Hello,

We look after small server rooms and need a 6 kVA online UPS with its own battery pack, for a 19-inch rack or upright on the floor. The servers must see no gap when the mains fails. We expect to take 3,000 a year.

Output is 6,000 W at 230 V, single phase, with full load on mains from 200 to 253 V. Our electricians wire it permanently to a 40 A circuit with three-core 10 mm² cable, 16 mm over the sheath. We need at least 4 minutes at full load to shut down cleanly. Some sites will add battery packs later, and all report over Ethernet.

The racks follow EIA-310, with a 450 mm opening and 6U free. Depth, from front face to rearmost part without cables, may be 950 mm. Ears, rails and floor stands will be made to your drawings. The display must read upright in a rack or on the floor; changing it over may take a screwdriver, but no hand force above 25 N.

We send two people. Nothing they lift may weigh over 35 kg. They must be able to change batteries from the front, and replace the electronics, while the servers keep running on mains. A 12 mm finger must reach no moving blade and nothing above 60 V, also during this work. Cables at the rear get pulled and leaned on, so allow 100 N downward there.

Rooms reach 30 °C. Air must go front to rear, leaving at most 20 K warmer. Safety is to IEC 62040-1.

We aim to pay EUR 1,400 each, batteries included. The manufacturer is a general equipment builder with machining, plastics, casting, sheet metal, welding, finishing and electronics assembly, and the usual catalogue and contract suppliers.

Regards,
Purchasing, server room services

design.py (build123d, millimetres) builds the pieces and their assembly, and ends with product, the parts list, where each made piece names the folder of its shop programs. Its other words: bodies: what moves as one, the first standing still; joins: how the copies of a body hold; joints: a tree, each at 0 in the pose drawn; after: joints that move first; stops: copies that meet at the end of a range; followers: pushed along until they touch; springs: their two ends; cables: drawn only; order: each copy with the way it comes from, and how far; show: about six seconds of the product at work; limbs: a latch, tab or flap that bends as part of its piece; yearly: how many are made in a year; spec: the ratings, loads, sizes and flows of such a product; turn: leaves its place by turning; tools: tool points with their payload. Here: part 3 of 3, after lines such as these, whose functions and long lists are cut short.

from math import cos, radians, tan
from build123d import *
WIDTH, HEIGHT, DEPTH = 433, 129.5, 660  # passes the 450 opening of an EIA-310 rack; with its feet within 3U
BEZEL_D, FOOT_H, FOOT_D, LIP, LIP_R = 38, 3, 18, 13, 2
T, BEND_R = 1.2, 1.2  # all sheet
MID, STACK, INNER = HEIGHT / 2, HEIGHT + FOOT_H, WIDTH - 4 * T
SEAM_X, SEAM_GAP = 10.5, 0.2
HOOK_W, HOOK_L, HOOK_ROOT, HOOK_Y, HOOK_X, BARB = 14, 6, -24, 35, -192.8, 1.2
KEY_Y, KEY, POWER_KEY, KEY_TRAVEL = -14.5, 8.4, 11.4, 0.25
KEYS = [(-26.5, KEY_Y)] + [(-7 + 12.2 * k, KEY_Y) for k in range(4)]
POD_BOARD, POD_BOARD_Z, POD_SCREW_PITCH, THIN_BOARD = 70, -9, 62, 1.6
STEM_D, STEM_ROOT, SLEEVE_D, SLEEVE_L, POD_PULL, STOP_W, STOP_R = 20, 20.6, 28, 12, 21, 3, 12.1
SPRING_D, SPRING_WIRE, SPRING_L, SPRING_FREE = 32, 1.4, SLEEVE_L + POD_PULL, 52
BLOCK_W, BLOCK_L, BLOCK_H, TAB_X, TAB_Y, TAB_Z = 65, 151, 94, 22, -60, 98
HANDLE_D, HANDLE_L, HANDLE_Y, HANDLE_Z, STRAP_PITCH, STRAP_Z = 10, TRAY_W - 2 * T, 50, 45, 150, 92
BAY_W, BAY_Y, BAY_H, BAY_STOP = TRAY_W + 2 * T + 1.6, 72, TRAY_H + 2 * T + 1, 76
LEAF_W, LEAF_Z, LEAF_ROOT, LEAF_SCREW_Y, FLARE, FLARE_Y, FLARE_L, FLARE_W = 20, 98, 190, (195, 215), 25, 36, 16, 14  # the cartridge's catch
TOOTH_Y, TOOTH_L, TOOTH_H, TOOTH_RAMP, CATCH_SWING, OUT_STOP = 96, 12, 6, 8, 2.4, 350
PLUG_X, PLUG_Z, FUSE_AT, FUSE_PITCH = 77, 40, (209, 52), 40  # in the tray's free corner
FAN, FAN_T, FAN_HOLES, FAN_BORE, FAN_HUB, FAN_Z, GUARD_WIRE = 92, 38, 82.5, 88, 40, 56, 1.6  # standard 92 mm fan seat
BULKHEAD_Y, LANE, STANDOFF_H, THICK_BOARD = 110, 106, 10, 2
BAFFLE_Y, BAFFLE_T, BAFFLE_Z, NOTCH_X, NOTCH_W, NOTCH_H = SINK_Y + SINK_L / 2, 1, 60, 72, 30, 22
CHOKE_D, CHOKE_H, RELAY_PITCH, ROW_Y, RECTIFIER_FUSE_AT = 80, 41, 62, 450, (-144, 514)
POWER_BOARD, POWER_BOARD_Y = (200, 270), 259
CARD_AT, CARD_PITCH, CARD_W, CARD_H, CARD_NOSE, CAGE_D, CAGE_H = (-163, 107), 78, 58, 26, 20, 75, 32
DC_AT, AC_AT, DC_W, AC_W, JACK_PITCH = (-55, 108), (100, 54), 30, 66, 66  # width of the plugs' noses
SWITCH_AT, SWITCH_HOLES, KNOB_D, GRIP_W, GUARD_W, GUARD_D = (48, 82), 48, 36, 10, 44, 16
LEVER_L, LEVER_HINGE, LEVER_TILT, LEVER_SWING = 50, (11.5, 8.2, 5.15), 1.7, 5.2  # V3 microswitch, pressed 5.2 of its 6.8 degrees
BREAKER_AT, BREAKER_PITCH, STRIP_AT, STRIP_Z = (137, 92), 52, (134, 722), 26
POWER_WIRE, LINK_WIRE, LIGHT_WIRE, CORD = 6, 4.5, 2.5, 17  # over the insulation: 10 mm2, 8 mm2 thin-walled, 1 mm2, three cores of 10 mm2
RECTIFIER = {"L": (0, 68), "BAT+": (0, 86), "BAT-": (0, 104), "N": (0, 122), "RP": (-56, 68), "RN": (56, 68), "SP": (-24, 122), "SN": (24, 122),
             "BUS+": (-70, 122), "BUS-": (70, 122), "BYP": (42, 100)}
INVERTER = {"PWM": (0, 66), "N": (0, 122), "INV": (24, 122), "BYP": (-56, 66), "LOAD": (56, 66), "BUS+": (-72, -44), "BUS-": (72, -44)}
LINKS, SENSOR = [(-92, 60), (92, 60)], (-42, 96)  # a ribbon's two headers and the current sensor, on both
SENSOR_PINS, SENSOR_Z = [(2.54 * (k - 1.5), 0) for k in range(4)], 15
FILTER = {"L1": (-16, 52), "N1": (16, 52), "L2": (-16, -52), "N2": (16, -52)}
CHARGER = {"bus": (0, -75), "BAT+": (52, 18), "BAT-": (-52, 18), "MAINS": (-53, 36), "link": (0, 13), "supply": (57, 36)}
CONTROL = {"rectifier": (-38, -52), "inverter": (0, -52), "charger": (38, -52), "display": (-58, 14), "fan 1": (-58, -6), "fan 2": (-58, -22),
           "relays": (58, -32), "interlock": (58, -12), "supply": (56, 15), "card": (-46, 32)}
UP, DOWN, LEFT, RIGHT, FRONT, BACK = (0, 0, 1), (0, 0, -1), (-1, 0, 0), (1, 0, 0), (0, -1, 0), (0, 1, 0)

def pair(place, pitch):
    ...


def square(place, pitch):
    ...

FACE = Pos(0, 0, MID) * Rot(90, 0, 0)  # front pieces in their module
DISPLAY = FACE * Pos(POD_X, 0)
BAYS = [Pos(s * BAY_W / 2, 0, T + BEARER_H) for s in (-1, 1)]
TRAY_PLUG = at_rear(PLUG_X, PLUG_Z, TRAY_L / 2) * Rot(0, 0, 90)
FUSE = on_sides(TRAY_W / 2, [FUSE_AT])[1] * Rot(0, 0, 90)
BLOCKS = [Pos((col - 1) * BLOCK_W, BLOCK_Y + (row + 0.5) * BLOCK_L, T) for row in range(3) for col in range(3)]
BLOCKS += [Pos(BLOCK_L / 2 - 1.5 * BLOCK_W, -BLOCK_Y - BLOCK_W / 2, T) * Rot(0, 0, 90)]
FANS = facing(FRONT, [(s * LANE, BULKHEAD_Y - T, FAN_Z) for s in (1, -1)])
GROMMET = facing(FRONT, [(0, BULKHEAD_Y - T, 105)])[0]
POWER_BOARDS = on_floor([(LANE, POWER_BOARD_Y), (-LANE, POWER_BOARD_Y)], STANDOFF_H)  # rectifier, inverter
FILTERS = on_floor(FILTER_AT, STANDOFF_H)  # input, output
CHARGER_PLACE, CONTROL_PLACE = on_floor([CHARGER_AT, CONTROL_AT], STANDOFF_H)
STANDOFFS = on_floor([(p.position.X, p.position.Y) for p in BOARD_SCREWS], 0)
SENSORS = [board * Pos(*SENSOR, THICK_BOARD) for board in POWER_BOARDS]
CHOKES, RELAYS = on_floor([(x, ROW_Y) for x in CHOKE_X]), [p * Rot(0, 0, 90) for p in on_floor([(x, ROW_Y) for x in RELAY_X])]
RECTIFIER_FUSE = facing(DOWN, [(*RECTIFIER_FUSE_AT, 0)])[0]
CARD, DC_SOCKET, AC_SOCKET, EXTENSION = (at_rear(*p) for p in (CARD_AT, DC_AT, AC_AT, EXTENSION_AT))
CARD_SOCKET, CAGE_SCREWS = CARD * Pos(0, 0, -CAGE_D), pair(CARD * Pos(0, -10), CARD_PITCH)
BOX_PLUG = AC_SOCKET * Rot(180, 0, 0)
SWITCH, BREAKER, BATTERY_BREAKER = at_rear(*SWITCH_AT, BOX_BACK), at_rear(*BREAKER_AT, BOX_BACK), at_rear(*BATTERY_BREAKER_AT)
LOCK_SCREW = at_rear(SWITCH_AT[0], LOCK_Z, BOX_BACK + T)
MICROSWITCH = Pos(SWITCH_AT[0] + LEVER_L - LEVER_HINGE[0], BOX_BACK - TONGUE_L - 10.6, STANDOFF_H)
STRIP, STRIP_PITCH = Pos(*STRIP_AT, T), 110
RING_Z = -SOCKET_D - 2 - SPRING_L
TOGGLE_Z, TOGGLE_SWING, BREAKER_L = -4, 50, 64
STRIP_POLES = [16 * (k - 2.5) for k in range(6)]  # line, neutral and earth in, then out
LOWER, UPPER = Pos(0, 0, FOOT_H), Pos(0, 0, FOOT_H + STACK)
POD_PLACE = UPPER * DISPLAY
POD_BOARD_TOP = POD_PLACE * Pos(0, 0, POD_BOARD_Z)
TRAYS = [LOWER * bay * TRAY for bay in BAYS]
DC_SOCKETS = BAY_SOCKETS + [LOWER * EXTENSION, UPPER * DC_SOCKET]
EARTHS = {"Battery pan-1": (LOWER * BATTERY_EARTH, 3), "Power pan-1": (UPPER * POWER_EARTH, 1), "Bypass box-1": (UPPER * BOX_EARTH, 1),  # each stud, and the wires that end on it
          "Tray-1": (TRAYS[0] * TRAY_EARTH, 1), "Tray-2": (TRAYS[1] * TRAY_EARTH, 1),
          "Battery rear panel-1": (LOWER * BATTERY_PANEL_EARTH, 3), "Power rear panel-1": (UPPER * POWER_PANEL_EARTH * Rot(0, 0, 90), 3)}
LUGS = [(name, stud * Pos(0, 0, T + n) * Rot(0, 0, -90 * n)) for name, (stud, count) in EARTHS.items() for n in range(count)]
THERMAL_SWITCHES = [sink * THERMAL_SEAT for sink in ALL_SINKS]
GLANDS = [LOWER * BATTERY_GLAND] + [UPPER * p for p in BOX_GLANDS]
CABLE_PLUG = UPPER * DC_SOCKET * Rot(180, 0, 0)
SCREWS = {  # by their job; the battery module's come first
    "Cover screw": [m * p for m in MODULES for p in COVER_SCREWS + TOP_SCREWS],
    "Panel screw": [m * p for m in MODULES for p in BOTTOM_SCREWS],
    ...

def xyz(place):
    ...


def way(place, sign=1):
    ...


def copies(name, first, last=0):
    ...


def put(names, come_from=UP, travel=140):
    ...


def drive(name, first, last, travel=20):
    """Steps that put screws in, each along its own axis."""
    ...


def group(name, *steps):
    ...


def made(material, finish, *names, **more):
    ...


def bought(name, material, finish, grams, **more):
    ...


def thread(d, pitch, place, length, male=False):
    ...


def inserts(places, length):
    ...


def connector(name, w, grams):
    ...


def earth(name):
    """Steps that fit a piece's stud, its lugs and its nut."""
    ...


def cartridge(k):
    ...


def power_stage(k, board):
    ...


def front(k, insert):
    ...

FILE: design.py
def fit_front(k):
    return [put(f"@left front {k}", FRONT, 20), put(f"@right front {k}", FRONT, 30)]


def joint(name, kind, on, place, sign=1, **more):
    return {"name": name, "type": kind, "on": on, "moves": name, "at": xyz(place), "axis": way(place, sign), **more}


# Wiring
# A terminal is a place whose z points the way its wire leaves. Crimped ends and plug housings are left out, and a ribbon is one wire

SERVICE_LOOP = [(60, 80), (0, 90), (-35, 55), (-10, 15)]  # 130 mm of slack lets the display's bezel come off

LINE, NEUTRAL, EARTH, PLUS, MINUS, SIGNAL = (f"{colour} rubber" for colour in ("brown", "blue", "green", "red", "black", "grey"))


def wire(d, finish, start, end, *via, body="frame"):
    points = [start.position, *map(Vector, via), end.position]
    ways = [start.z_axis.direction, *[(b - a).normalized() for a, b in zip(points, points[2:])], -end.z_axis.direction]
    return {"d": d, "finish": finish, "through": [[body, [round(v, 2) for v in p], [round(v, 3) for v in w]] for p, w in zip(points, ways)]}


def loom(d, z, runs, spread=4, body="frame"):
    """Wires (finish, from, to) that run level between their terminals, in layers upward from z."""
    cables = []
    for k, (finish, start, end) in enumerate(runs):
        a, b = ((p * Pos(0, 0, 8)).position for p in (start, end))
        via = [(*tuple(a + (b - a) * share)[:2], z + k % spread * d) for share in (0.15, 0.85)]
        cables.append(wire(d, finish, start, end, *via, body=body))
    return cables


def tails(place, depth, *points):
    return [place * Pos(x, y, -depth) * Rot(180, 0, 0) for x, y in points]


def poles(place, depth, count):
    return tails(place, depth, *[(10 * (k - (count - 1) / 2), 0) for k in range(count)])


def pads(board, thick, terminals):
    return {name: UPPER * board * Pos(x, y, thick) for name, (x, y) in terminals.items()}


def beside(place, by=4):
    return place * Pos(by, 0)


def lugs(name):
    return [p * Pos(-16, 0, 6) for on, p in LUGS if on == name]


def breaker_poles(place):
    """Line side and load side, on the breaker's two ends."""
    return ([place * Pos(s * BREAKER_L / 2, y, -T - 22) * Rot(0, s * 90, 0) for y in (-9, 9)] for s in (-1, 1))


def notch(x, z=0):
    """The way of a wire backward through the baffle's notch at x."""
    return [(UPPER * Pos(x, POWER_BOARD_Y + BAFFLE_Y + y, HEIGHT - NOTCH_H / 2 + z)).position for y in (-25, 25)]


def cartridge_wires(k, tray):
    """Ten blocks and the fuse in series, and the tray's earth."""
    minus, plus = ([tray * block * Pos(s * TAB_X, TAB_Y, TAB_Z) * Rot(-90, 0, 0) for block in BLOCKS] for s in (-1, 1))
    low, ground, high = poles(tray * TRAY_PLUG, T + 18, 3)
    fuse_in, fuse_out = tails(tray * FUSE, T + 30, (32, 0), (-32, 0))
    level, body = plus[0].position.Z + 1.5, f"cartridge {k}"
    leads = [wire(LINK_WIRE, finish, start, end, *[(tray * Pos(p)).position for p in way], body=body) for finish, start, end, way in (
        (MINUS, minus[0], low, [(-80, -215, TAB_Z + 2), (-65, -150, TAB_Z + 1), (45, 170, TAB_Z + 1), (PLUG_X - 10, 200, TAB_Z), (PLUG_X, 229, 88), (PLUG_X, 231, 58)]),
        (PLUS, plus[-1], fuse_in, [(25, 232, TAB_Z + 1), (57, 222, TAB_Z)]), (PLUS, fuse_out, high, [(60, 218, 22), (72, 228, 28)]), (EARTH, *lugs(f"Tray-{k}"), ground, [(62, 234, 34)]))]
    return loom(LINK_WIRE, level, [(MINUS, a, b) for a, b in zip(plus, minus[1:])], 1, body) + leads


def battery_wires():
    """Both cartridges in series, and the socket for a further module, reach the cord only through the breaker."""
    first, second, extension = (poles(p, T + 28, 3) for p in DC_SOCKETS[:3])
    feed, out = breaker_poles(LOWER * BATTERY_BREAKER)
    pan_lugs, panel_lugs = lugs("Battery pan-1"), lugs("Battery rear panel-1")
    cord, plug = tails(GLANDS[0], 9, (0, 0))[0], tails(CABLE_PLUG, 27, (0, 0))[0]
    x, y, z = plug.position
    under = [wire(POWER_WIRE, finish, start, end, (start.position.X - 14, 632, 55), (start.position.X + 20, 622, 20 + 7 * k), (-100, 618, 20 + 7 * k), *onward)
             for k, (finish, start, end, *onward) in enumerate(((PLUS, feed[1], second[2], (0, 622, 20), (155, 645, 35)), (MINUS, feed[0], first[0], (-70, 615, 60), (-45, 642, 68)),
                                                                (PLUS, feed[1], extension[2]), (MINUS, feed[0], extension[0])))]
    return [*under, *loom(POWER_WIRE, 20, [(EARTH, pan_lugs[0], panel_lugs[0]), (EARTH, pan_lugs[1], first[1]), (EARTH, pan_lugs[2], second[1]), (EARTH, panel_lugs[2], extension[1])], 2),
            *loom(POWER_WIRE, 70, [(MINUS, first[2], second[0]), (PLUS, out[1], cord), (MINUS, out[0], cord)]), wire(POWER_WIRE, EARTH, panel_lugs[1], cord, (-95, 632, 50), (-70, 628, 85)),
            wire(CORD, MINUS, cord * Rot(180, 0, 0), plug, (x, y + 10, cord.position.Z), (x, y + 75, (z + cord.position.Z) / 2))]


def power_wires():
    """The neutral is never broken. The line forks behind the input filter: to the rectifier through its own relay and fuse, and to the bypass,
    whose two relays are shut when the electronics are dead. The charger reads the mains at the fork, and takes the 12 V supply's feed there."""
    rectifier, inverter = pads(POWER_BOARDS[0], THICK_BOARD, RECTIFIER), pads(POWER_BOARDS[1], THICK_BOARD, INVERTER)
    inlet, outlet = (pads(p, THIN_BOARD, FILTER) for p in FILTERS)
    charger, control = pads(CHARGER_PLACE, THIN_BOARD, CHARGER), pads(CONTROL_PLACE, THIN_BOARD, CONTROL)
    ac, dc = poles(UPPER * AC_SOCKET, T + 28, 6), poles(UPPER * DC_SOCKET, T + 28, 3)
    chokes = [[UPPER * p * Pos(x, -24, CHOKE_H + 6) for x in (-10, 10)] for p in CHOKES]
    relays = mains, backfeed, bypass, output = [[UPPER * p * Pos(x, y, 52) for y in (-9, 9) for x in (18, -18)] for p in RELAYS]  # contact, then coil
    fuse, earths = tails(UPPER * RECTIFIER_FUSE, T + 30, (32, 0), (-32, 0)), lugs("Power rear panel-1")
    heavy = [(LINE, ac[0], inlet["L1"]), (NEUTRAL, ac[1], inlet["N1"]), (NEUTRAL, inlet["N2"], rectifier["N"]), (NEUTRAL, rectifier["N"], inverter["N"]),
             (LINE, inlet["L2"], mains[0]), (LINE, mains[1], fuse[0]), (LINE, fuse[1], rectifier["L"]),
             (LINE, inlet["L2"], charger["MAINS"]), (LINE, charger["MAINS"], backfeed[0]), (LINE, backfeed[1], rectifier["BYP"]),
             (LINE, inverter["BYP"], bypass[1]), (LINE, bypass[0], inverter["LOAD"]),
             (PLUS, dc[2], charger["BAT+"]), (PLUS, charger["BAT+"], rectifier["BAT+"]), (MINUS, dc[0], charger["BAT-"]), (MINUS, charger["BAT-"], rectifier["BAT-"]),
             (PLUS, chokes[1][1], rectifier["SP"]), (MINUS, rectifier["RN"], chokes[0][1]),
             (LINE, chokes[2][1], inverter["INV"]), (LINE, inverter["INV"], output[1]), (LINE, output[0], inverter["LOAD"]),
             (LINE, inverter["LOAD"], outlet["L2"]), (NEUTRAL, inverter["N"], outlet["N2"]), (LINE, outlet["L1"], ac[2]), (NEUTRAL, outlet["N1"], ac[3]),
             (EARTH, ac[4], earths[1]), (EARTH, dc[1], earths[2])]
    links = [[UPPER * board * Pos(x, y, THICK_BOARD) for x, y in LINKS] for board in POWER_BOARDS]
    light = [*[(finish, rectifier[name], beside(charger["bus"], x)) for finish, name, x in ((PLUS, "BUS+", 7.62), (NEUTRAL, "N", 0), (MINUS, "BUS-", -7.62))],
             *[(finish, charger["supply"] * Pos(0, y), control["supply"] * Pos(0, y)) for finish, y in ((PLUS, -2), (MINUS, 2))],
             *[(SIGNAL, control["relays"] * Pos(0, 8.75 - 5 * k - 2.5 * n), relay[2 + n]) for k, relay in enumerate(relays) for n in (0, 1)],
             (SIGNAL, ac[5] * Pos(0, 6), control["interlock"] * Pos(0, 2)), (SIGNAL, control["charger"], charger["link"]),
             *[(SIGNAL, *ends) for name, (left, right) in zip(("rectifier", "inverter"), links) for ends in ((control[name], left), (left, right))]]
    x, y, z = (UPPER * GROMMET).position
    cables = [*loom(POWER_WIRE, STACK + 96, heavy, 3), *loom(LIGHT_WIRE, STACK + 76, light), *loom(POWER_WIRE, STACK + 28, [(EARTH, *lugs("Power pan-1"), earths[0])]),
              *[wire(POWER_WIRE, finish, inverter[name], rectifier[name], *notch(inverter[name].position.X, -5)) for finish, name in ((PLUS, "BUS+"), (MINUS, "BUS-"))]]
    for finish, start, end, k, u, before in ((PLUS, rectifier["RP"], chokes[1][0], 0, -4, [(-11, -22, 24)]), (MINUS, rectifier["SN"], chokes[0][0], 0, 4, [(56, 10, 40), (20, -20, 24)]),
                                             (LINE, inverter["PWM"], chokes[2][0], 1, 4, [(24, -26, 28)]), (LINE, inverter["BYP"], rectifier["BYP"], 1, -4, [(-11, -22, 24)])):
        via = [*before, (u, -10, SENSOR_Z), (u, 10, SENSOR_Z), (u, 30, 50)]  # the chokes' leads and the bypass pass the current sensors
        cables.append(wire(POWER_WIRE, finish, start, end, *[(UPPER * SENSORS[k] * Pos(p)).position for p in via]))
    leads = [p * Pos(u, -13, 2.5) * Rot(90, 0, 0) for p in THERMAL_SWITCHES for u in (-2.5, 2.5)]
    # A hot sink opens the interlock's loop too, and the load goes to bypass
    cables += [*loom(LIGHT_WIRE, STACK + 114, [(SIGNAL, a, b) for a, b in zip(leads[1::2], leads[2::2])], 2),
               wire(LIGHT_WIRE, SIGNAL, leads[0], ac[5] * Pos(0, -6), *notch(LANE - NOTCH_X)), wire(LIGHT_WIRE, SIGNAL, leads[-1], control["interlock"] * Pos(0, -2), *notch(NOTCH_X - LANE - 8))]
    for finish, s, pin, fan_pin in ((PLUS, -2, -3.75, -1.25), (MINUS, 2, -1.25, -3.75)):  # each lead is drawn as two wires for its four cores
        through = [(x + s, y - 12, z), (x + s, y + 12, z), *notch(NOTCH_X - LANE + 8 + s), (s - 190, 520, z - 35)]
        cables += [wire(2, finish, UPPER * fan * Pos(s, FAN / 2 - 0.2, FAN_T / 2) * Rot(-90, 0, 0), control[f"fan {k}"] * Pos(0, fan_pin), (fan.position.X / 2, y - 20 + s, z + 8), *through)
                   for k, fan in enumerate(FANS, 1)]
        cables += [wire(2, finish, *tails(UPPER * CARD_SOCKET, T + 28, (s, 0)), beside(control["card"], pin - 1.25), (CARD_AT[0] + s, 545, z - 20))]
        pod = POD_BOARD_TOP * Pos(s / 2 - 2, 0, -THIN_BOARD) * Rot(180, 0, 0)
        cables += [wire(2, finish, pod, control["display"] * Pos(0, pin), (pod * Pos(0, 0, 45)).position, (pod * Pos(0, 0, 55)).position, *[(u, 62 + s, z - v) for u, v in SERVICE_LOOP], *through)]
        for point in cables[-1]["through"][:3]:
            point[0] = "pod"
    return cables

def box_wires():
    """Mains passes the breaker to the switch, which either leads it through the UPS to the load, or joins the two and cuts the UPS off on both sides."""
    inner = [UPPER * STRIP * Pos(x, -15, STRIP_Z) * Rot(90, 0, 0) for x in STRIP_POLES]
    feed, out = breaker_poles(UPPER * BREAKER)
    switch, plug = tails(UPPER * SWITCH, T + 62, *[(x, y) for x in (-21, -7, 7, 21) for y in (-15, 15)]), poles(UPPER * BOX_PLUG, T + 18, 6)
    runs = [run for k, finish in enumerate((LINE, NEUTRAL)) for run in (
        (finish, inner[k], feed[k]), (finish, switch[2 + k], plug[k]), (finish, plug[2 + k], switch[4 + k]), (finish, switch[6 + k], inner[3 + k]))]
    around = [wire(POWER_WIRE, finish, out[k], switch[k], *[(x, y, out[k].position.Z + 16) for x, y in ((182, 735), (80, 700))]) for k, finish in enumerate((LINE, NEUTRAL))]
    earths = [(EARTH, inner[5], *lugs("Bypass box-1")), (EARTH, inner[2], inner[5]), (EARTH, inner[2], plug[4])]
    interlock = [wire(LIGHT_WIRE, SIGNAL, UPPER * MICROSWITCH * Pos(x, y, 7.55), plug[5] * Pos(0, u), (58 + u / 2, 742, STACK + 35), (58 + u / 2, 698, STACK + 45))
                 for x, y, u in ((9, -13, 6), (-19, -1.5, -6))]
    return around + loom(POWER_WIRE, STACK + 66, runs, 6) + loom(POWER_WIRE, STACK + 28, earths) + interlock


RECTIFIER_STEPS, RECTIFIER_JOINS = power_stage(1, "Rectifier board-1")
INVERTER_STEPS, INVERTER_JOINS = power_stage(2, "Inverter board-1")
KEY_CAPS = ["Power key-1", *copies("Arrow key", 1, 2), *copies("Menu key", 1, 2)]
CASE_BLACK, BEZEL_BLACK = "#232326 paint", "#2a2a2e plastic"
FLUSH = bought("flat head screw M3 x 5, undercut head, cross recess, thread lock", "steel", "blackened steel", 0.3, threads=[thread(3, 0.5, Pos(0, 0, -0.8), 4.2, True)])
FAN_NAME, TACT_NAME = "fan 92 x 38 12 V 14 W 120 CFM 250 Pa", "tactile switch 6 x 6 x 7.3, through-hole, square head, 2.9 N"
SWITCH_NAME, MICROSWITCH_NAME = "rotary cam bypass switch 63 A, 6 contacts, make before break, 90 degrees", "door microswitch, V3 size, hinge lever 50 mm, two 4.8 mm tabs, 5 A 250 V"
CAPTIVE = "captive panel screw M4, press-in, knurled head with cross recess"
INPUT_BREAKER, DC_BREAKER = "panel circuit breaker, 2-pole, 40 A 250 V, end terminals, sunk tool-operated toggle", "panel circuit breaker, 2-pole, 50 A 300 V DC, end terminals"
UNDONE, BEZEL_OFF, PLATE_OFF, CARTRIDGE_OUT = 9 * 360, 80, 650, 600  # turns of a screw, and ways out
UNSCREWED, UPPER_UNSCREWED = ({f"bezel screw {k}": UNDONE for k in screws} for screws in ((1, 2), (3, 4)))
PLATE_UNSCREWED = {f"plate screw {k}": UNDONE for k in range(1, 5)}
FRONT_OFF = {**UNSCREWED, "right bezel": BEZEL_OFF, "left bezel": BEZEL_OFF}
PLATE_FREE = {**FRONT_OFF, **PLATE_UNSCREWED}
PLATE_AWAY = {**PLATE_FREE, "plate": PLATE_OFF}
HOOKS = [(HOOK_X + 1, 0, -1), (SEAM_X - 1, -HOOK_Y, 1), (SEAM_X - 1, HOOK_Y, 1)]
CATCHES = [(1, -1, "Left catch-1"), (2, 1, "Right catch-1")]

product = {
    "name": "Rack/tower online UPS, 6 kVA, with battery module",
    "yearly": 3000,
    "pieces": {
        **made("steel DC01", CASE_BLACK, "Battery pan", "Power pan", "Cover", "Retaining plate", "Front frame", "Battery rear panel", "Power rear panel", "Bypass box", "Box cover", "Box bracket"),
        **made("galvanised steel DX51D", "zinc steel", "Bearer", "Bay", "Tray", "Bulkhead", "Cross rib", "Card cage", "Gland plate", "Interlock bracket"),
        **made("mild steel S235", "zinc steel", "Post", "Handle"),
        **made("ABS V0", BEZEL_BLACK, "Left bezel", "Right bezel", "Blank grille", "Display frame", "Pod back"),
        **made("ABS V0", "#0b0b0c plastic", "Pod shell", "Power key", "Arrow key", "Menu key"),
        **made("PC", "#101012 clear", "Window"),  # smoked
        **made("PC", "clear", "Light guide"),
        **made("PC", "#1e1e21 plastic", "Badge"),
        **made("PC V0", "black plastic", "Insulating film", "Air baffle"),
        **made("PC V0", "black plastic", "Tray lid", flexible=True),
        **made("silicone", "grey rubber", "Thermal pad"),  # ceramic-filled, on glass cloth
        **made("aluminium 6063-T6", "aluminium", "Heat sink"),
        **made("stainless steel 304", "stainless steel", "Pod spring", "Left catch", "Right catch"),
        **made("FR4", "green", "Rectifier board", "Inverter board", "Filter board", "Charger board", "Control board", "Display board"),
        "Battery": bought("sealed lead-acid battery 12 V 7 Ah, 151 x 65 x 94, 6.35 mm tabs", "ABS and lead", "#303236 plastic", 2600),
        "Strap handle": bought("strap handle, steel core in PVC, 150 mm centres, M3 inserts, 400 N", "steel in PVC", "black plastic", 45, threads=inserts(pair(Pos(0, 0, 6 + T), STRAP_PITCH), 6)),
        "Cartridge fuse": bought("fuse 14 x 51, 50 A 440 V DC, in a closed panel holder", "PBT-GF30 V0", "black plastic", 75, threads=inserts(pair(Pos(), FUSE_PITCH), 6)),
        "Rectifier fuse": bought("semiconductor fuse 14 x 51, 50 A 690 V, in a closed panel holder", "PBT-GF30 V0", "black plastic", 75, threads=inserts(pair(Pos(), FUSE_PITCH), 6)),
        "Tray plug": connector("drawer plug, 2-pole and earth, 50 A 600 V, keyed, finger-safe", DC_W, 35),
        "DC socket": connector("drawer socket, 2-pole and earth, 50 A 600 V, keyed, finger-safe, float 2", DC_W, 45),
        "AC plug": connector("drawer plug, 4-pole, earth and signal, 50 A 600 V, keyed, finger-safe", AC_W, 70),
        "AC socket": connector("drawer socket, 4-pole, earth and signal, 50 A 600 V, keyed, finger-safe, float 2", AC_W, 90),
        "Card socket": connector("card edge socket, 2 x 6 contacts, 12 V 1 A, keyed, float 1", CARD_NOSE, 12),
        "Guide pin": bought("guide pin 8 x 26, tapered nose, M4 stud", "steel", "zinc steel", 10, threads=[thread(4, 0.7, Pos(), 4, True)]),
        "Cable plug": bought("battery cable plug, 2-pole and earth, 50 A 600 V, keyed, finger-safe, with cord grip", "PBT-GF30 V0", "dark grey plastic", 60),
        "Battery breaker": bought(DC_BREAKER, "bakelite", "black plastic", 150, threads=inserts(pair(Pos(), BREAKER_PITCH), 6)),
        "Battery breaker toggle": bought(DC_BREAKER, "PA6", "white plastic", 6),
        "Input breaker": bought(INPUT_BREAKER, "bakelite", "black plastic", 150, threads=inserts(pair(Pos(), BREAKER_PITCH), 6)),
        "Input breaker toggle": bought(INPUT_BREAKER, "PA6", "white plastic", 0.6),

        "Bypass switch": bought(SWITCH_NAME, "PA6-GF30 V0", "black plastic", 330, threads=inserts(square(Pos(), SWITCH_HOLES), 6)),
        "Bypass knob": bought(SWITCH_NAME, "PA6", "red plastic", 25),
        "Microswitch": bought(MICROSWITCH_NAME, "PBT-GF30 V0", "black plastic", 6),
        "Microswitch lever": bought(MICROSWITCH_NAME, "stainless steel 304", "stainless steel", 1),
        "Terminal strip": bought("terminal block, 6 poles, front entry and front screws, 16 mm2, 76 A 600 V, finger-safe", "PA6-GF30 V0", "black plastic", 160),
        "Gland": bought("cable gland M25 x 1.5, cable 9 to 17 mm, nylon", "PA6", "black plastic", 16, threads=[thread(25, 1.5, Pos(), 9, True)]),
        "Gland nut": bought("gland locknut M25 x 1.5, nylon", "PA6", "black plastic", 3, threads=[thread(25, 1.5, Pos(0, 0, 6), 6)]),
        "Grommet": bought("rubber grommet for a 20 mm hole, 20 x 15", "rubber", "black rubber", 2),
        "Fan": bought(FAN_NAME, "PBT-GF30 V0", "black plastic", 130),
        "Fan rotor": bought(FAN_NAME, "PBT-GF30 V0", "dark grey plastic", 80),
        "Fan guard": bought("wire finger guard for a 92 mm fan", "steel", "chrome", 22),
        "IGBT": bought("IGBT with diode, TO-247, 900 V 51 A, 36 W loss", "epoxy on copper", "black plastic", 6),
        "Diode": bought("fast power diode, TO-247, 1200 V 60 A, 20 W loss", "epoxy on copper", "black plastic", 6),
        "Thyristor": bought("thyristor, TO-247, 1200 V 50 A, 15 W loss", "epoxy on copper", "black plastic", 6),
        "Battery thyristor": bought("thyristor, TO-247, 1200 V 50 A, 32 W loss on battery", "epoxy on copper", "black plastic", 6),
        "Thermal switch": bought("thermal switch, TO-220, insulated tab, opens at 100 C", "PBT-GF30 V0", "black plastic", 2),
        "Current sensor": bought("Hall current sensor 150 A, 12 V, window 16 x 8, board mount", "PBT-GF30 V0", "blue plastic", 20),
        "Choke": bought("potted toroidal power choke 0.5 mH 40 A, 80 x 41", "copper on iron powder", "copper", 1150),
        "Relay": bought("power relay, 1 contact, normally open, 50 A 300 V, M5 screw terminals, coil 12 V 2 W, flange mount", "PBT-GF30 V0", "black plastic", 110),
        "Bypass relay": bought("power relay, 1 contact, normally closed, gap 3 mm, 50 A 300 V, M5 screw terminals, coil 12 V 2 W, flange mount", "PBT-GF30 V0", "black plastic", 110),
        "Network card": bought("network management card, RJ45, 12 V 2 W", "FR4 in a steel case", "blackened steel", 90),
        "LCD": bought("chip-on-glass LCD 16 x 2, I2C, white backlight, 66 x 25, 3.3 V", "glass", "#1b2430, lit", 12),
        "Tact switch": bought(TACT_NAME, "PA6", "black plastic", 0.25),
        "Tact button": bought(TACT_NAME, "acetal (POM)", "grey plastic", 0.06),
        "Push-on ring": bought("toothed push-on retaining ring for a 20 mm shaft", "spring steel", "blackened steel", 2),
        "Earth stud": {"bought": "STUD M5x12"},
        "Earth lug": bought("crimp ring terminal M5, toothed, 10 mm2", "copper", "tin", 4),
        "Earth nut": {"bought": "ISO4032 M5"},
        "Standoff": {"bought": "STANDOFF M3x10"},
        **{name + " screw": FLUSH for name in ("Cover", "Panel", "Frame", "Catch", "Bearer", "Floor", "Connector", "Handle", "Tie", "Holder", "Switch", "Box cover")},
        **{name + " screw": {"bought": "ISO7045 " + size} for name, size in (
            ("Board", "M3x8"), ("Lid", "M3x8"), ("Port", "M3x8"), ("Baffle", "M3x8"), ("Tab", "M3x8"), ("Sink", "M3x12"), ("Device", "M3x12"), ("Microswitch", "M3x16"), ("Foot", "M4x8"), ("Bracket", "M4x8"), ("Choke", "M5x45"))},
        "Bezel screw": {"bought": "ISO7045 M4x35", "finish": "blackened steel"},
        **dict.fromkeys(("Fan screw", "Guard screw"), {"bought": "TAPPING 4.8x9.5"}),
        "Pod screw": {"bought": "TAPPING 2.2x9.5"},
        "Thumb screw": bought(CAPTIVE, "steel", "zinc steel", 6, threads=[thread(4, 0.7, Pos(), 5, True)]),
        "Ferrule": bought(CAPTIVE, "steel", "zinc steel", 3),
        "Screw retainer": bought("push-on retaining washer that makes an M4 screw captive, nylon, 7.5 x 0.5", "PA6", "black plastic", 0.02),
        "Device washer": bought("spring lock washer M3, DIN 127 B, 3.1 x 6.2 x 0.8", "zinc steel", "zinc steel", 0.1),
        "Foot washer": bought("spring lock washer M4, DIN 127 B, 4.1 x 7.6 x 0.9", "zinc steel", "zinc steel", 0.2),
        "Choke washer": bought("spring lock washer M5, DIN 127 B, 5.1 x 9.2 x 1.2", "zinc steel", "zinc steel", 0.4),
    },
    "bodies": {
        "frame": ["Battery pan-1"],  # the power module, bypass box, cable plug and network card also come off in service
        "fan 1": ["Fan rotor-1"], "fan 2": ["Fan rotor-2"],
        "pod": ["Pod shell-1", "Pod back-1", "Window-1", "Light guide-1", "Display board-1", "LCD-1", "Push-on ring-1", *copies("Tact switch", 1, 5), *copies("Pod screw", 1, 4)],
        **{f"key {k}": [cap, f"Tact button-{k}"] for k, cap in enumerate(KEY_CAPS, 1)},
        "input breaker": ["Input breaker toggle-1"], "battery breaker": ["Battery breaker toggle-1"],
        "lock screw": ["Thumb screw-5"], "interlock": ["Interlock bracket-1", "Ferrule-5"], "lever": ["Microswitch lever-1"], "bypass": ["Bypass knob-1"],
        **{f"bezel screw {k}": [f"Bezel screw-{k}", f"Screw retainer-{k}"] for k in range(1, 5)}, **{f"plate screw {k}": [f"Thumb screw-{k}"] for k in range(1, 5)},
        "display bezel": ["Right bezel-2", "Display frame-1"], "right bezel": ["Right bezel-1", "Blank grille-1"], "left bezel": ["Left bezel-1", "Badge-1"],
        "plate": ["Retaining plate-1", *copies("Ferrule", 1, 4)],
        **{f"cartridge {k}": [*[f"{name}-{k}" for name in ("Tray", "Tray lid", "Tray plug", "Handle", "Strap handle", "Cartridge fuse")], *copies("Battery", 10 * k - 9, 10 * k),
                              f"Earth stud-{3 + k}", f"Earth lug-{5 + k}", f"Earth nut-{3 + k}", *copies("Handle screw", 4 * k - 3, 4 * k), *copies("Lid screw", 4 * k - 3, 4 * k),
                              *[f"{name} screw-{n}" for name in ("Connector", "Tie", "Holder") for n in (2 * k - 1, 2 * k)]] for k in (1, 2)},
    },
    "joins": [
        ["Power pan-1", "Cover-1", "rests"],
        ["Left bezel-2", "Front frame-1", "snap"],  # it pulls off like the lower one
        ["Blank grille-1", "Right bezel-1", "snap"], ["Display frame-1", "Right bezel-2", "snap"],
        ["Push-on ring-1", "Pod back-1", "press"],  # its teeth bite
        ["LCD-1", "Display board-1", "solder"],
        *[[f"Tact switch-{k}", "Display board-1", "solder"] for k in range(1, 6)],
        *[[cap, f"Tact button-{k}", "press"] for k, cap in enumerate(KEY_CAPS, 1)],
        ["Window-1", "Pod shell-1", "glue"], *[[f"Badge-{k}", f"Left bezel-{k}", "glue"] for k in (1, 2)],  # transfer tape
        *[[f"Insulating film-{k}", "Power pan-1", "glue"] for k in (1, 2)],  # transfer tape
        *[[f"Battery-{k + 1}", f"Tray-{k // 10 + 1}", "glue"] for k in range(20)],  # double-sided tape
        *[[f"Tray lid-{k}", f"Tray-{k}", "snap"] for k in (1, 2)],
        *[[f"Standoff-{k}", "Power pan-1" if k <= len(STANDOFFS) else "Bypass box-1", "press"] for k in range(1, len(STANDOFFS) + 3)],
        *[[f"Earth stud-{k}", name, "press"] for k, name in enumerate(EARTHS, 1)],
        *[[f"Ferrule-{k}", name, "press"] for k, name in enumerate(["Retaining plate-1"] * 4 + ["Interlock bracket-1"] + ["Bypass box-1"] * 2, 1)],
        *[[f"Screw retainer-{k}", f"Bezel screw-{k}", "press"] for k in range(1, 5)],
        ["Grommet-1", "Bulkhead-1", "snap"], *RECTIFIER_JOINS, *INVERTER_JOINS,
    ],
    "joints": [
        *[joint(f"fan {k}", "hinge", "frame", UPPER * p) for k, p in enumerate(FANS, 1)],
        *[joint(f"bezel screw {k}", "screw", "frame", SCREWS["Bezel screw"][k - 1], range=[0, UNDONE], pitch=0.7, comes_out=True) for k in (3, 4)],
        joint("display bezel", "slide", "frame", POD_PLACE, range=[0, 100], comes_out=True, after=UPPER_UNSCREWED),
        joint("pod", "turn-slide", "display bezel", POD_PLACE, range={"slide": [0, POD_PULL], "turn": [0, 90]},
              after={**UPPER_UNSCREWED, "display bezel": BEZEL_OFF, "pod.slide": POD_PULL}),  # a thumb pushes its stem from behind
        *[joint(f"key {k}", "slide", "pod", POD_PLACE * Pos(at), -1, range=[0, KEY_TRAVEL]) for k, at in enumerate(KEYS, 1)],
        *[joint(name.lower(), "hinge", "frame", p * Pos(0, 0, TOGGLE_Z) * Rot(-90, 0, 0), range=[0, TOGGLE_SWING], holds_by=[name + " toggle-1", name + "-1"])
          for name, p in (("Input breaker", UPPER * BREAKER), ("Battery breaker", LOWER * BATTERY_BREAKER))],
        joint("lock screw", "screw", "frame", UPPER * LOCK_SCREW, range=[0, UNDONE], pitch=0.7, comes_out=True),  # it stays captive in the bracket
        joint("interlock", "slide", "frame", UPPER * LOCK_SCREW, range=[0, 50], comes_out=True, after={"lock screw": UNDONE}),
        joint("lever", "hinge", "frame", UPPER * MICROSWITCH * Pos(LEVER_HINGE), -1, range=[0, LEVER_SWING]),
        joint("bypass", "hinge", "frame", UPPER * SWITCH, -1, range=[0, 90], holds_by=["Bypass knob-1", "Bypass switch-1"], after={"interlock": 50}),
        *[joint(f"bezel screw {k}", "screw", "plate", SCREWS["Bezel screw"][k - 1], range=[0, UNDONE], pitch=0.7, comes_out=True) for k in (1, 2)],
        joint("right bezel", "slide", "plate", LOWER * DISPLAY, range=[0, BEZEL_OFF], comes_out=True, after=UNSCREWED),
        joint("left bezel", "slide", "plate", LOWER * FACE, range=[0, BEZEL_OFF], comes_out=True, holds_by=["Left bezel-1", "Retaining plate-1"], after={**UNSCREWED, "right bezel": BEZEL_OFF}),
        # The screws of plate and bezels leave their threads but stay captive, and the bezels are laid aside and don't ride on the plate
        *[joint(f"plate screw {k}", "screw", "frame", SCREWS["Thumb screw"][k - 1], range=[0, UNDONE], pitch=0.7, comes_out=True, after=FRONT_OFF) for k in range(1, 5)],
        joint("plate", "slide", "frame", LOWER * FACE, range=[0, PLATE_OFF], comes_out=True, after=PLATE_FREE),
        *[joint(f"cartridge {k}", "slide", "frame", p * Rot(90, 0, 0), range=[0, CARTRIDGE_OUT], comes_out=True, after={**PLATE_AWAY, f"catch {k}": CATCH_SWING})
          for k, p in enumerate(TRAYS, 1)],  # left alone, its catch stops it at OUT_STOP
    ],
    "limbs": [{"name": f"hook {k}", "of": "Left bezel-1", "box": [[x - 2.4, y - HOOK_W / 2 - 0.1, -BEZEL_D - HOOK_L - 1], [x + 2.4, y + HOOK_W / 2 + 0.1, HOOK_ROOT]],
               "at": xyz(LOWER * FACE * Pos(x, y, HOOK_ROOT)), "axis": [0, 0, sign], "range": [0, 5]} for k, (x, y, sign) in enumerate(HOOKS, 1)]
    + [{"name": f"catch {k}", "of": name, "box": [[s * BAY_W / 2 - 10, 0, LEAF_Z - LEAF_W], [s * BAY_W / 2 + 10, LEAF_ROOT, LEAF_Z + LEAF_W]],
        "at": xyz(LOWER * BAYS[k - 1] * Pos(s * (BAY_W + T) / 2, LEAF_ROOT, LEAF_Z)), "axis": [0, 0, s], "range": [0, CATCH_SWING], "after": PLATE_AWAY} for k, s, name in CATCHES],
    "followers": [{"joint": f"hook {k}", "between": ["Left bezel-1", "Retaining plate-1"], "toward": -1} for k in (1, 2, 3)]
    + [{"joint": "lever", "between": ["Microswitch lever-1", "Interlock bracket-1"], "toward": 1}],
    "stops": [{"joint": "pod.slide", "at": POD_PULL, "between": ["Push-on ring-1", "Display frame-1"]},
              *[{"joint": "pod.turn", "at": at, "between": ["Pod back-1", "Display frame-1"]} for at in (0, 90)],
              *[{"joint": f"cartridge {k}", "at": 0, "between": [f"Tray-{k}", f"Bay-{k}"]} for k in (1, 2)]],
    "springs": [{"copy": "Pod spring-1", "from": ["display bezel", xyz(POD_PLACE * Pos(0, 0, RING_Z + SPRING_L))], "to": ["pod", xyz(POD_PLACE * Pos(0, 0, RING_Z))]}],
    "cables": [*cartridge_wires(1, TRAYS[0]), *cartridge_wires(2, TRAYS[1]), *battery_wires(), *power_wires(), *box_wires()],
    "order": [
        *[cartridge(k) for k in (1, 2)],
        *[group(f"bay {k}", {"put": [f"Bay-{k}"]}, put(f"DC socket-{k}", BACK, 40), *drive("Connector screw", 2 * k + 3, 2 * k + 4),
                put(name, (s, 0, 0), 20), *drive("Catch screw", 2 * k - 1, 2 * k)) for k, s, name in CATCHES],
        group("battery rear", {"put": ["Battery rear panel-1"]}, *earth("Battery rear panel-1"), put("DC socket-3", FRONT, 40), *drive("Connector screw", 9, 10),
              put(["Battery breaker-1", "Battery breaker toggle-1"], FRONT, 40), *drive("Switch screw", 1, 2), put("Gland-1", BACK, 20), put("Gland nut-1", FRONT, 20)),
        *front(1, "Blank grille-1"),
        group("plate", {"put": ["Retaining plate-1"]}, *[put([f"Ferrule-{k}", f"Thumb screw-{k}"], FRONT, 10) for k in range(1, 5)]),
        group("interlock", {"put": ["Interlock bracket-1"]}, put(["Ferrule-5", "Thumb screw-5"], BACK, 30)),
        {"put": ["Battery pan-1"]}, *earth("Battery pan-1"), put(copies("Bearer", 1, 2)), *drive("Bearer screw", 1, 8), put(copies("Post", 1, 2), FRONT, 80), *drive("Frame screw", 1, 4),
        put("@bay 1"), put("@bay 2"), *drive("Floor screw", 1, 8), put("@battery rear", BACK, 60), *drive("Panel screw", 1, 2),
        put("Cover-1", UP, 30), *drive("Cover screw", 1, 9), put("@cartridge 1", FRONT, 600), put("@cartridge 2", FRONT, 600),
        put("@plate", FRONT, 40), *fit_front(1),
        *RECTIFIER_STEPS, *INVERTER_STEPS,
        group("fan wall", {"put": ["Bulkhead-1"]}, put("Grommet-1", FRONT, 10), put(["Fan-1", "Fan rotor-1"], FRONT, 50), put(["Fan-2", "Fan rotor-2"], FRONT, 50), *drive("Fan screw", 1, 8),
              put(copies("Fan guard", 1, 2), FRONT, 10), *drive("Guard screw", 1, 8)),
        group("card slot", {"put": ["Card cage-1"]}, put("Card socket-1", FRONT, 40), *drive("Connector screw", 17, 18)),
        group("power rear", {"put": ["Power rear panel-1"]}, *earth("Power rear panel-1"), put(["DC socket-4", "AC socket-1"], FRONT, 40), *drive("Connector screw", 11, 14),
              put("@card slot", FRONT, 30), *drive("Frame screw", 9, 10)),
        group("display board", {"put": ["Display board-1"]}, put("LCD-1", FRONT, 10),
              *[put([f"Tact switch-{k}", f"Tact button-{k}"], FRONT, 10) for k in range(1, 6)], put(KEY_CAPS, FRONT, 10)),
        group("pod", {"put": ["Pod shell-1"]}, put("Window-1", FRONT, 10), put("Light guide-1", BACK, 30), put("@display board", BACK, 30), put("Pod back-1", BACK, 20), *drive("Pod screw", 1, 4)),
        group("display", {"put": ["Display frame-1"]}, put("@pod", FRONT, 70), put("Pod spring-1", BACK, 50), put("Push-on ring-1", BACK, 10)),
        *front(2, "@display"),

        group("power module", {"put": ["Power pan-1"]}, put(copies("Standoff", 1, len(STANDOFFS)), DOWN, 20), *earth("Power pan-1"), put(copies("Insulating film", 1, 2)),
              put("Cross rib-1"), *drive("Bearer screw", 9, 12),
              put("@stage 1"), put("@stage 2"), put(["Control board-1", "Charger board-1", *copies("Filter board", 1, 2)]), *drive("Board screw", 1, len(STANDOFFS), 140),
              put(copies("Air baffle", 1, 2)), *drive("Baffle screw", 1, 4), put("Rectifier fuse-1"), *drive("Holder screw", 5, 6), put("@fan wall"), *drive("Floor screw", 9, 11, 140),
              put("Front frame-1", FRONT, 30), *drive("Frame screw", 5, 8), put("@power rear", BACK, 110), *drive("Panel screw", 3, 4),
              put(copies("Choke", 1, 3) + copies("Relay", 1, 2) + copies("Bypass relay", 1, 2)), put(copies("Choke washer", 1, 3) + copies("Foot washer", 1, 8)), *drive("Choke screw", 1, 3, 60), *drive("Foot screw", 1, 8),
              put("Network card-1", BACK, 100), *drive("Port screw", 1, 2), put("Cover-2", UP, 30), *drive("Cover screw", 10, 18), *fit_front(2)),
        put("@power module", UP, 50),
        group("gland plate", {"put": ["Gland plate-1"]}, put(copies("Gland", 2, 3), BACK, 20), put(copies("Gland nut", 2, 3), FRONT, 20)),
        group("bypass box", {"put": ["Bypass box-1"]}, put(copies("Standoff", len(STANDOFFS) + 1, len(STANDOFFS) + 2), DOWN, 20), *earth("Bypass box-1"),
              put(["Microswitch-1", "Microswitch lever-1"]), *drive("Microswitch screw", 1, 2), put("Terminal strip-1"), put(copies("Foot washer", 9, 10)), *drive("Foot screw", 9, 10),
              *[put([f"Ferrule-{k}", f"Thumb screw-{k}"], BACK, 10) for k in (6, 7)], put(copies("Guide pin", 1, 2), FRONT, 10),
              {"put": ["AC plug-1"], "path": [[0, 20, 0], [0, 0, 120]]}, *drive("Connector screw", 15, 16),
              {"put": ["Bypass switch-1", "Bypass knob-1"], "path": [[0, -35, 0], [0, 0, 120]]},
              {"put": ["Input breaker-1", "Input breaker toggle-1"], "path": [[0, -20, 0], [0, 0, 120]]}, *drive("Switch screw", 3, 8),
              put("Box cover-1"), put("@gland plate", BACK, 20), *drive("Box cover screw", 1, 10), put("@interlock", BACK, 40), put("Box bracket-1", DOWN, 20), *drive("Bracket screw", 5, 6)),
        put("@bypass box", BACK, 40), *drive("Bracket screw", 1, 4), put("Cable plug-1", BACK, 30), *drive("Port screw", 3, 4),
    ],
    "show": [
        {"light": True, "move": {"key 1": KEY_TRAVEL}, "seconds": 0.3},
        {"move": {"key 1": 0, "fan 1": 720, "fan 2": 720}, "seconds": 0.6, "steady": True},
        {"move": {**UNSCREWED, **UPPER_UNSCREWED}, "seconds": 0.4}, {"move": {"right bezel": BEZEL_OFF, "display bezel": BEZEL_OFF}, "seconds": 0.4},
        {"move": {"pod.slide": POD_PULL}, "seconds": 0.3}, {"move": {"pod.turn": 90}, "seconds": 0.6}, {"move": {"pod.slide": 0}, "seconds": 0.3},
        {"move": {"display bezel": 0, "left bezel": BEZEL_OFF}, "seconds": 0.5},
        {"move": {**PLATE_UNSCREWED, **dict.fromkeys(UPPER_UNSCREWED, 0)}, "seconds": 0.4}, {"move": {"plate": PLATE_OFF}, "seconds": 0.9},
        {"move": {"cartridge 1": OUT_STOP}, "seconds": 1.3},
    ],
    "spec": {
        "size": [WIDTH, DEPTH + 160, 2 * STACK], "grams": 102000, "volts": 230, "watts": 6000,
        "mates": [["Bulkhead-1", "fan 92 seat"]],
        "loads": [{"on": "Handle-1", "newtons": 280, "way": FRONT}, {"on": "Handle-1", "newtons": 140, "way": UP},  # a cartridge's weight, and the half of it that each handle lifts
                  {"on": "Box cover-1", "newtons": 100, "way": DOWN}],  # a hand or the field cables
        "air": {"in": FRONT, "watts": 623, "rise": 15},
        "swap": {"pull": FRONT, "grip": "Handle-1", "release": "catch 1", "tools": True, "undo": copies("Bezel screw", 1, 2) + copies("Thumb screw", 1, 4)},
    },
}
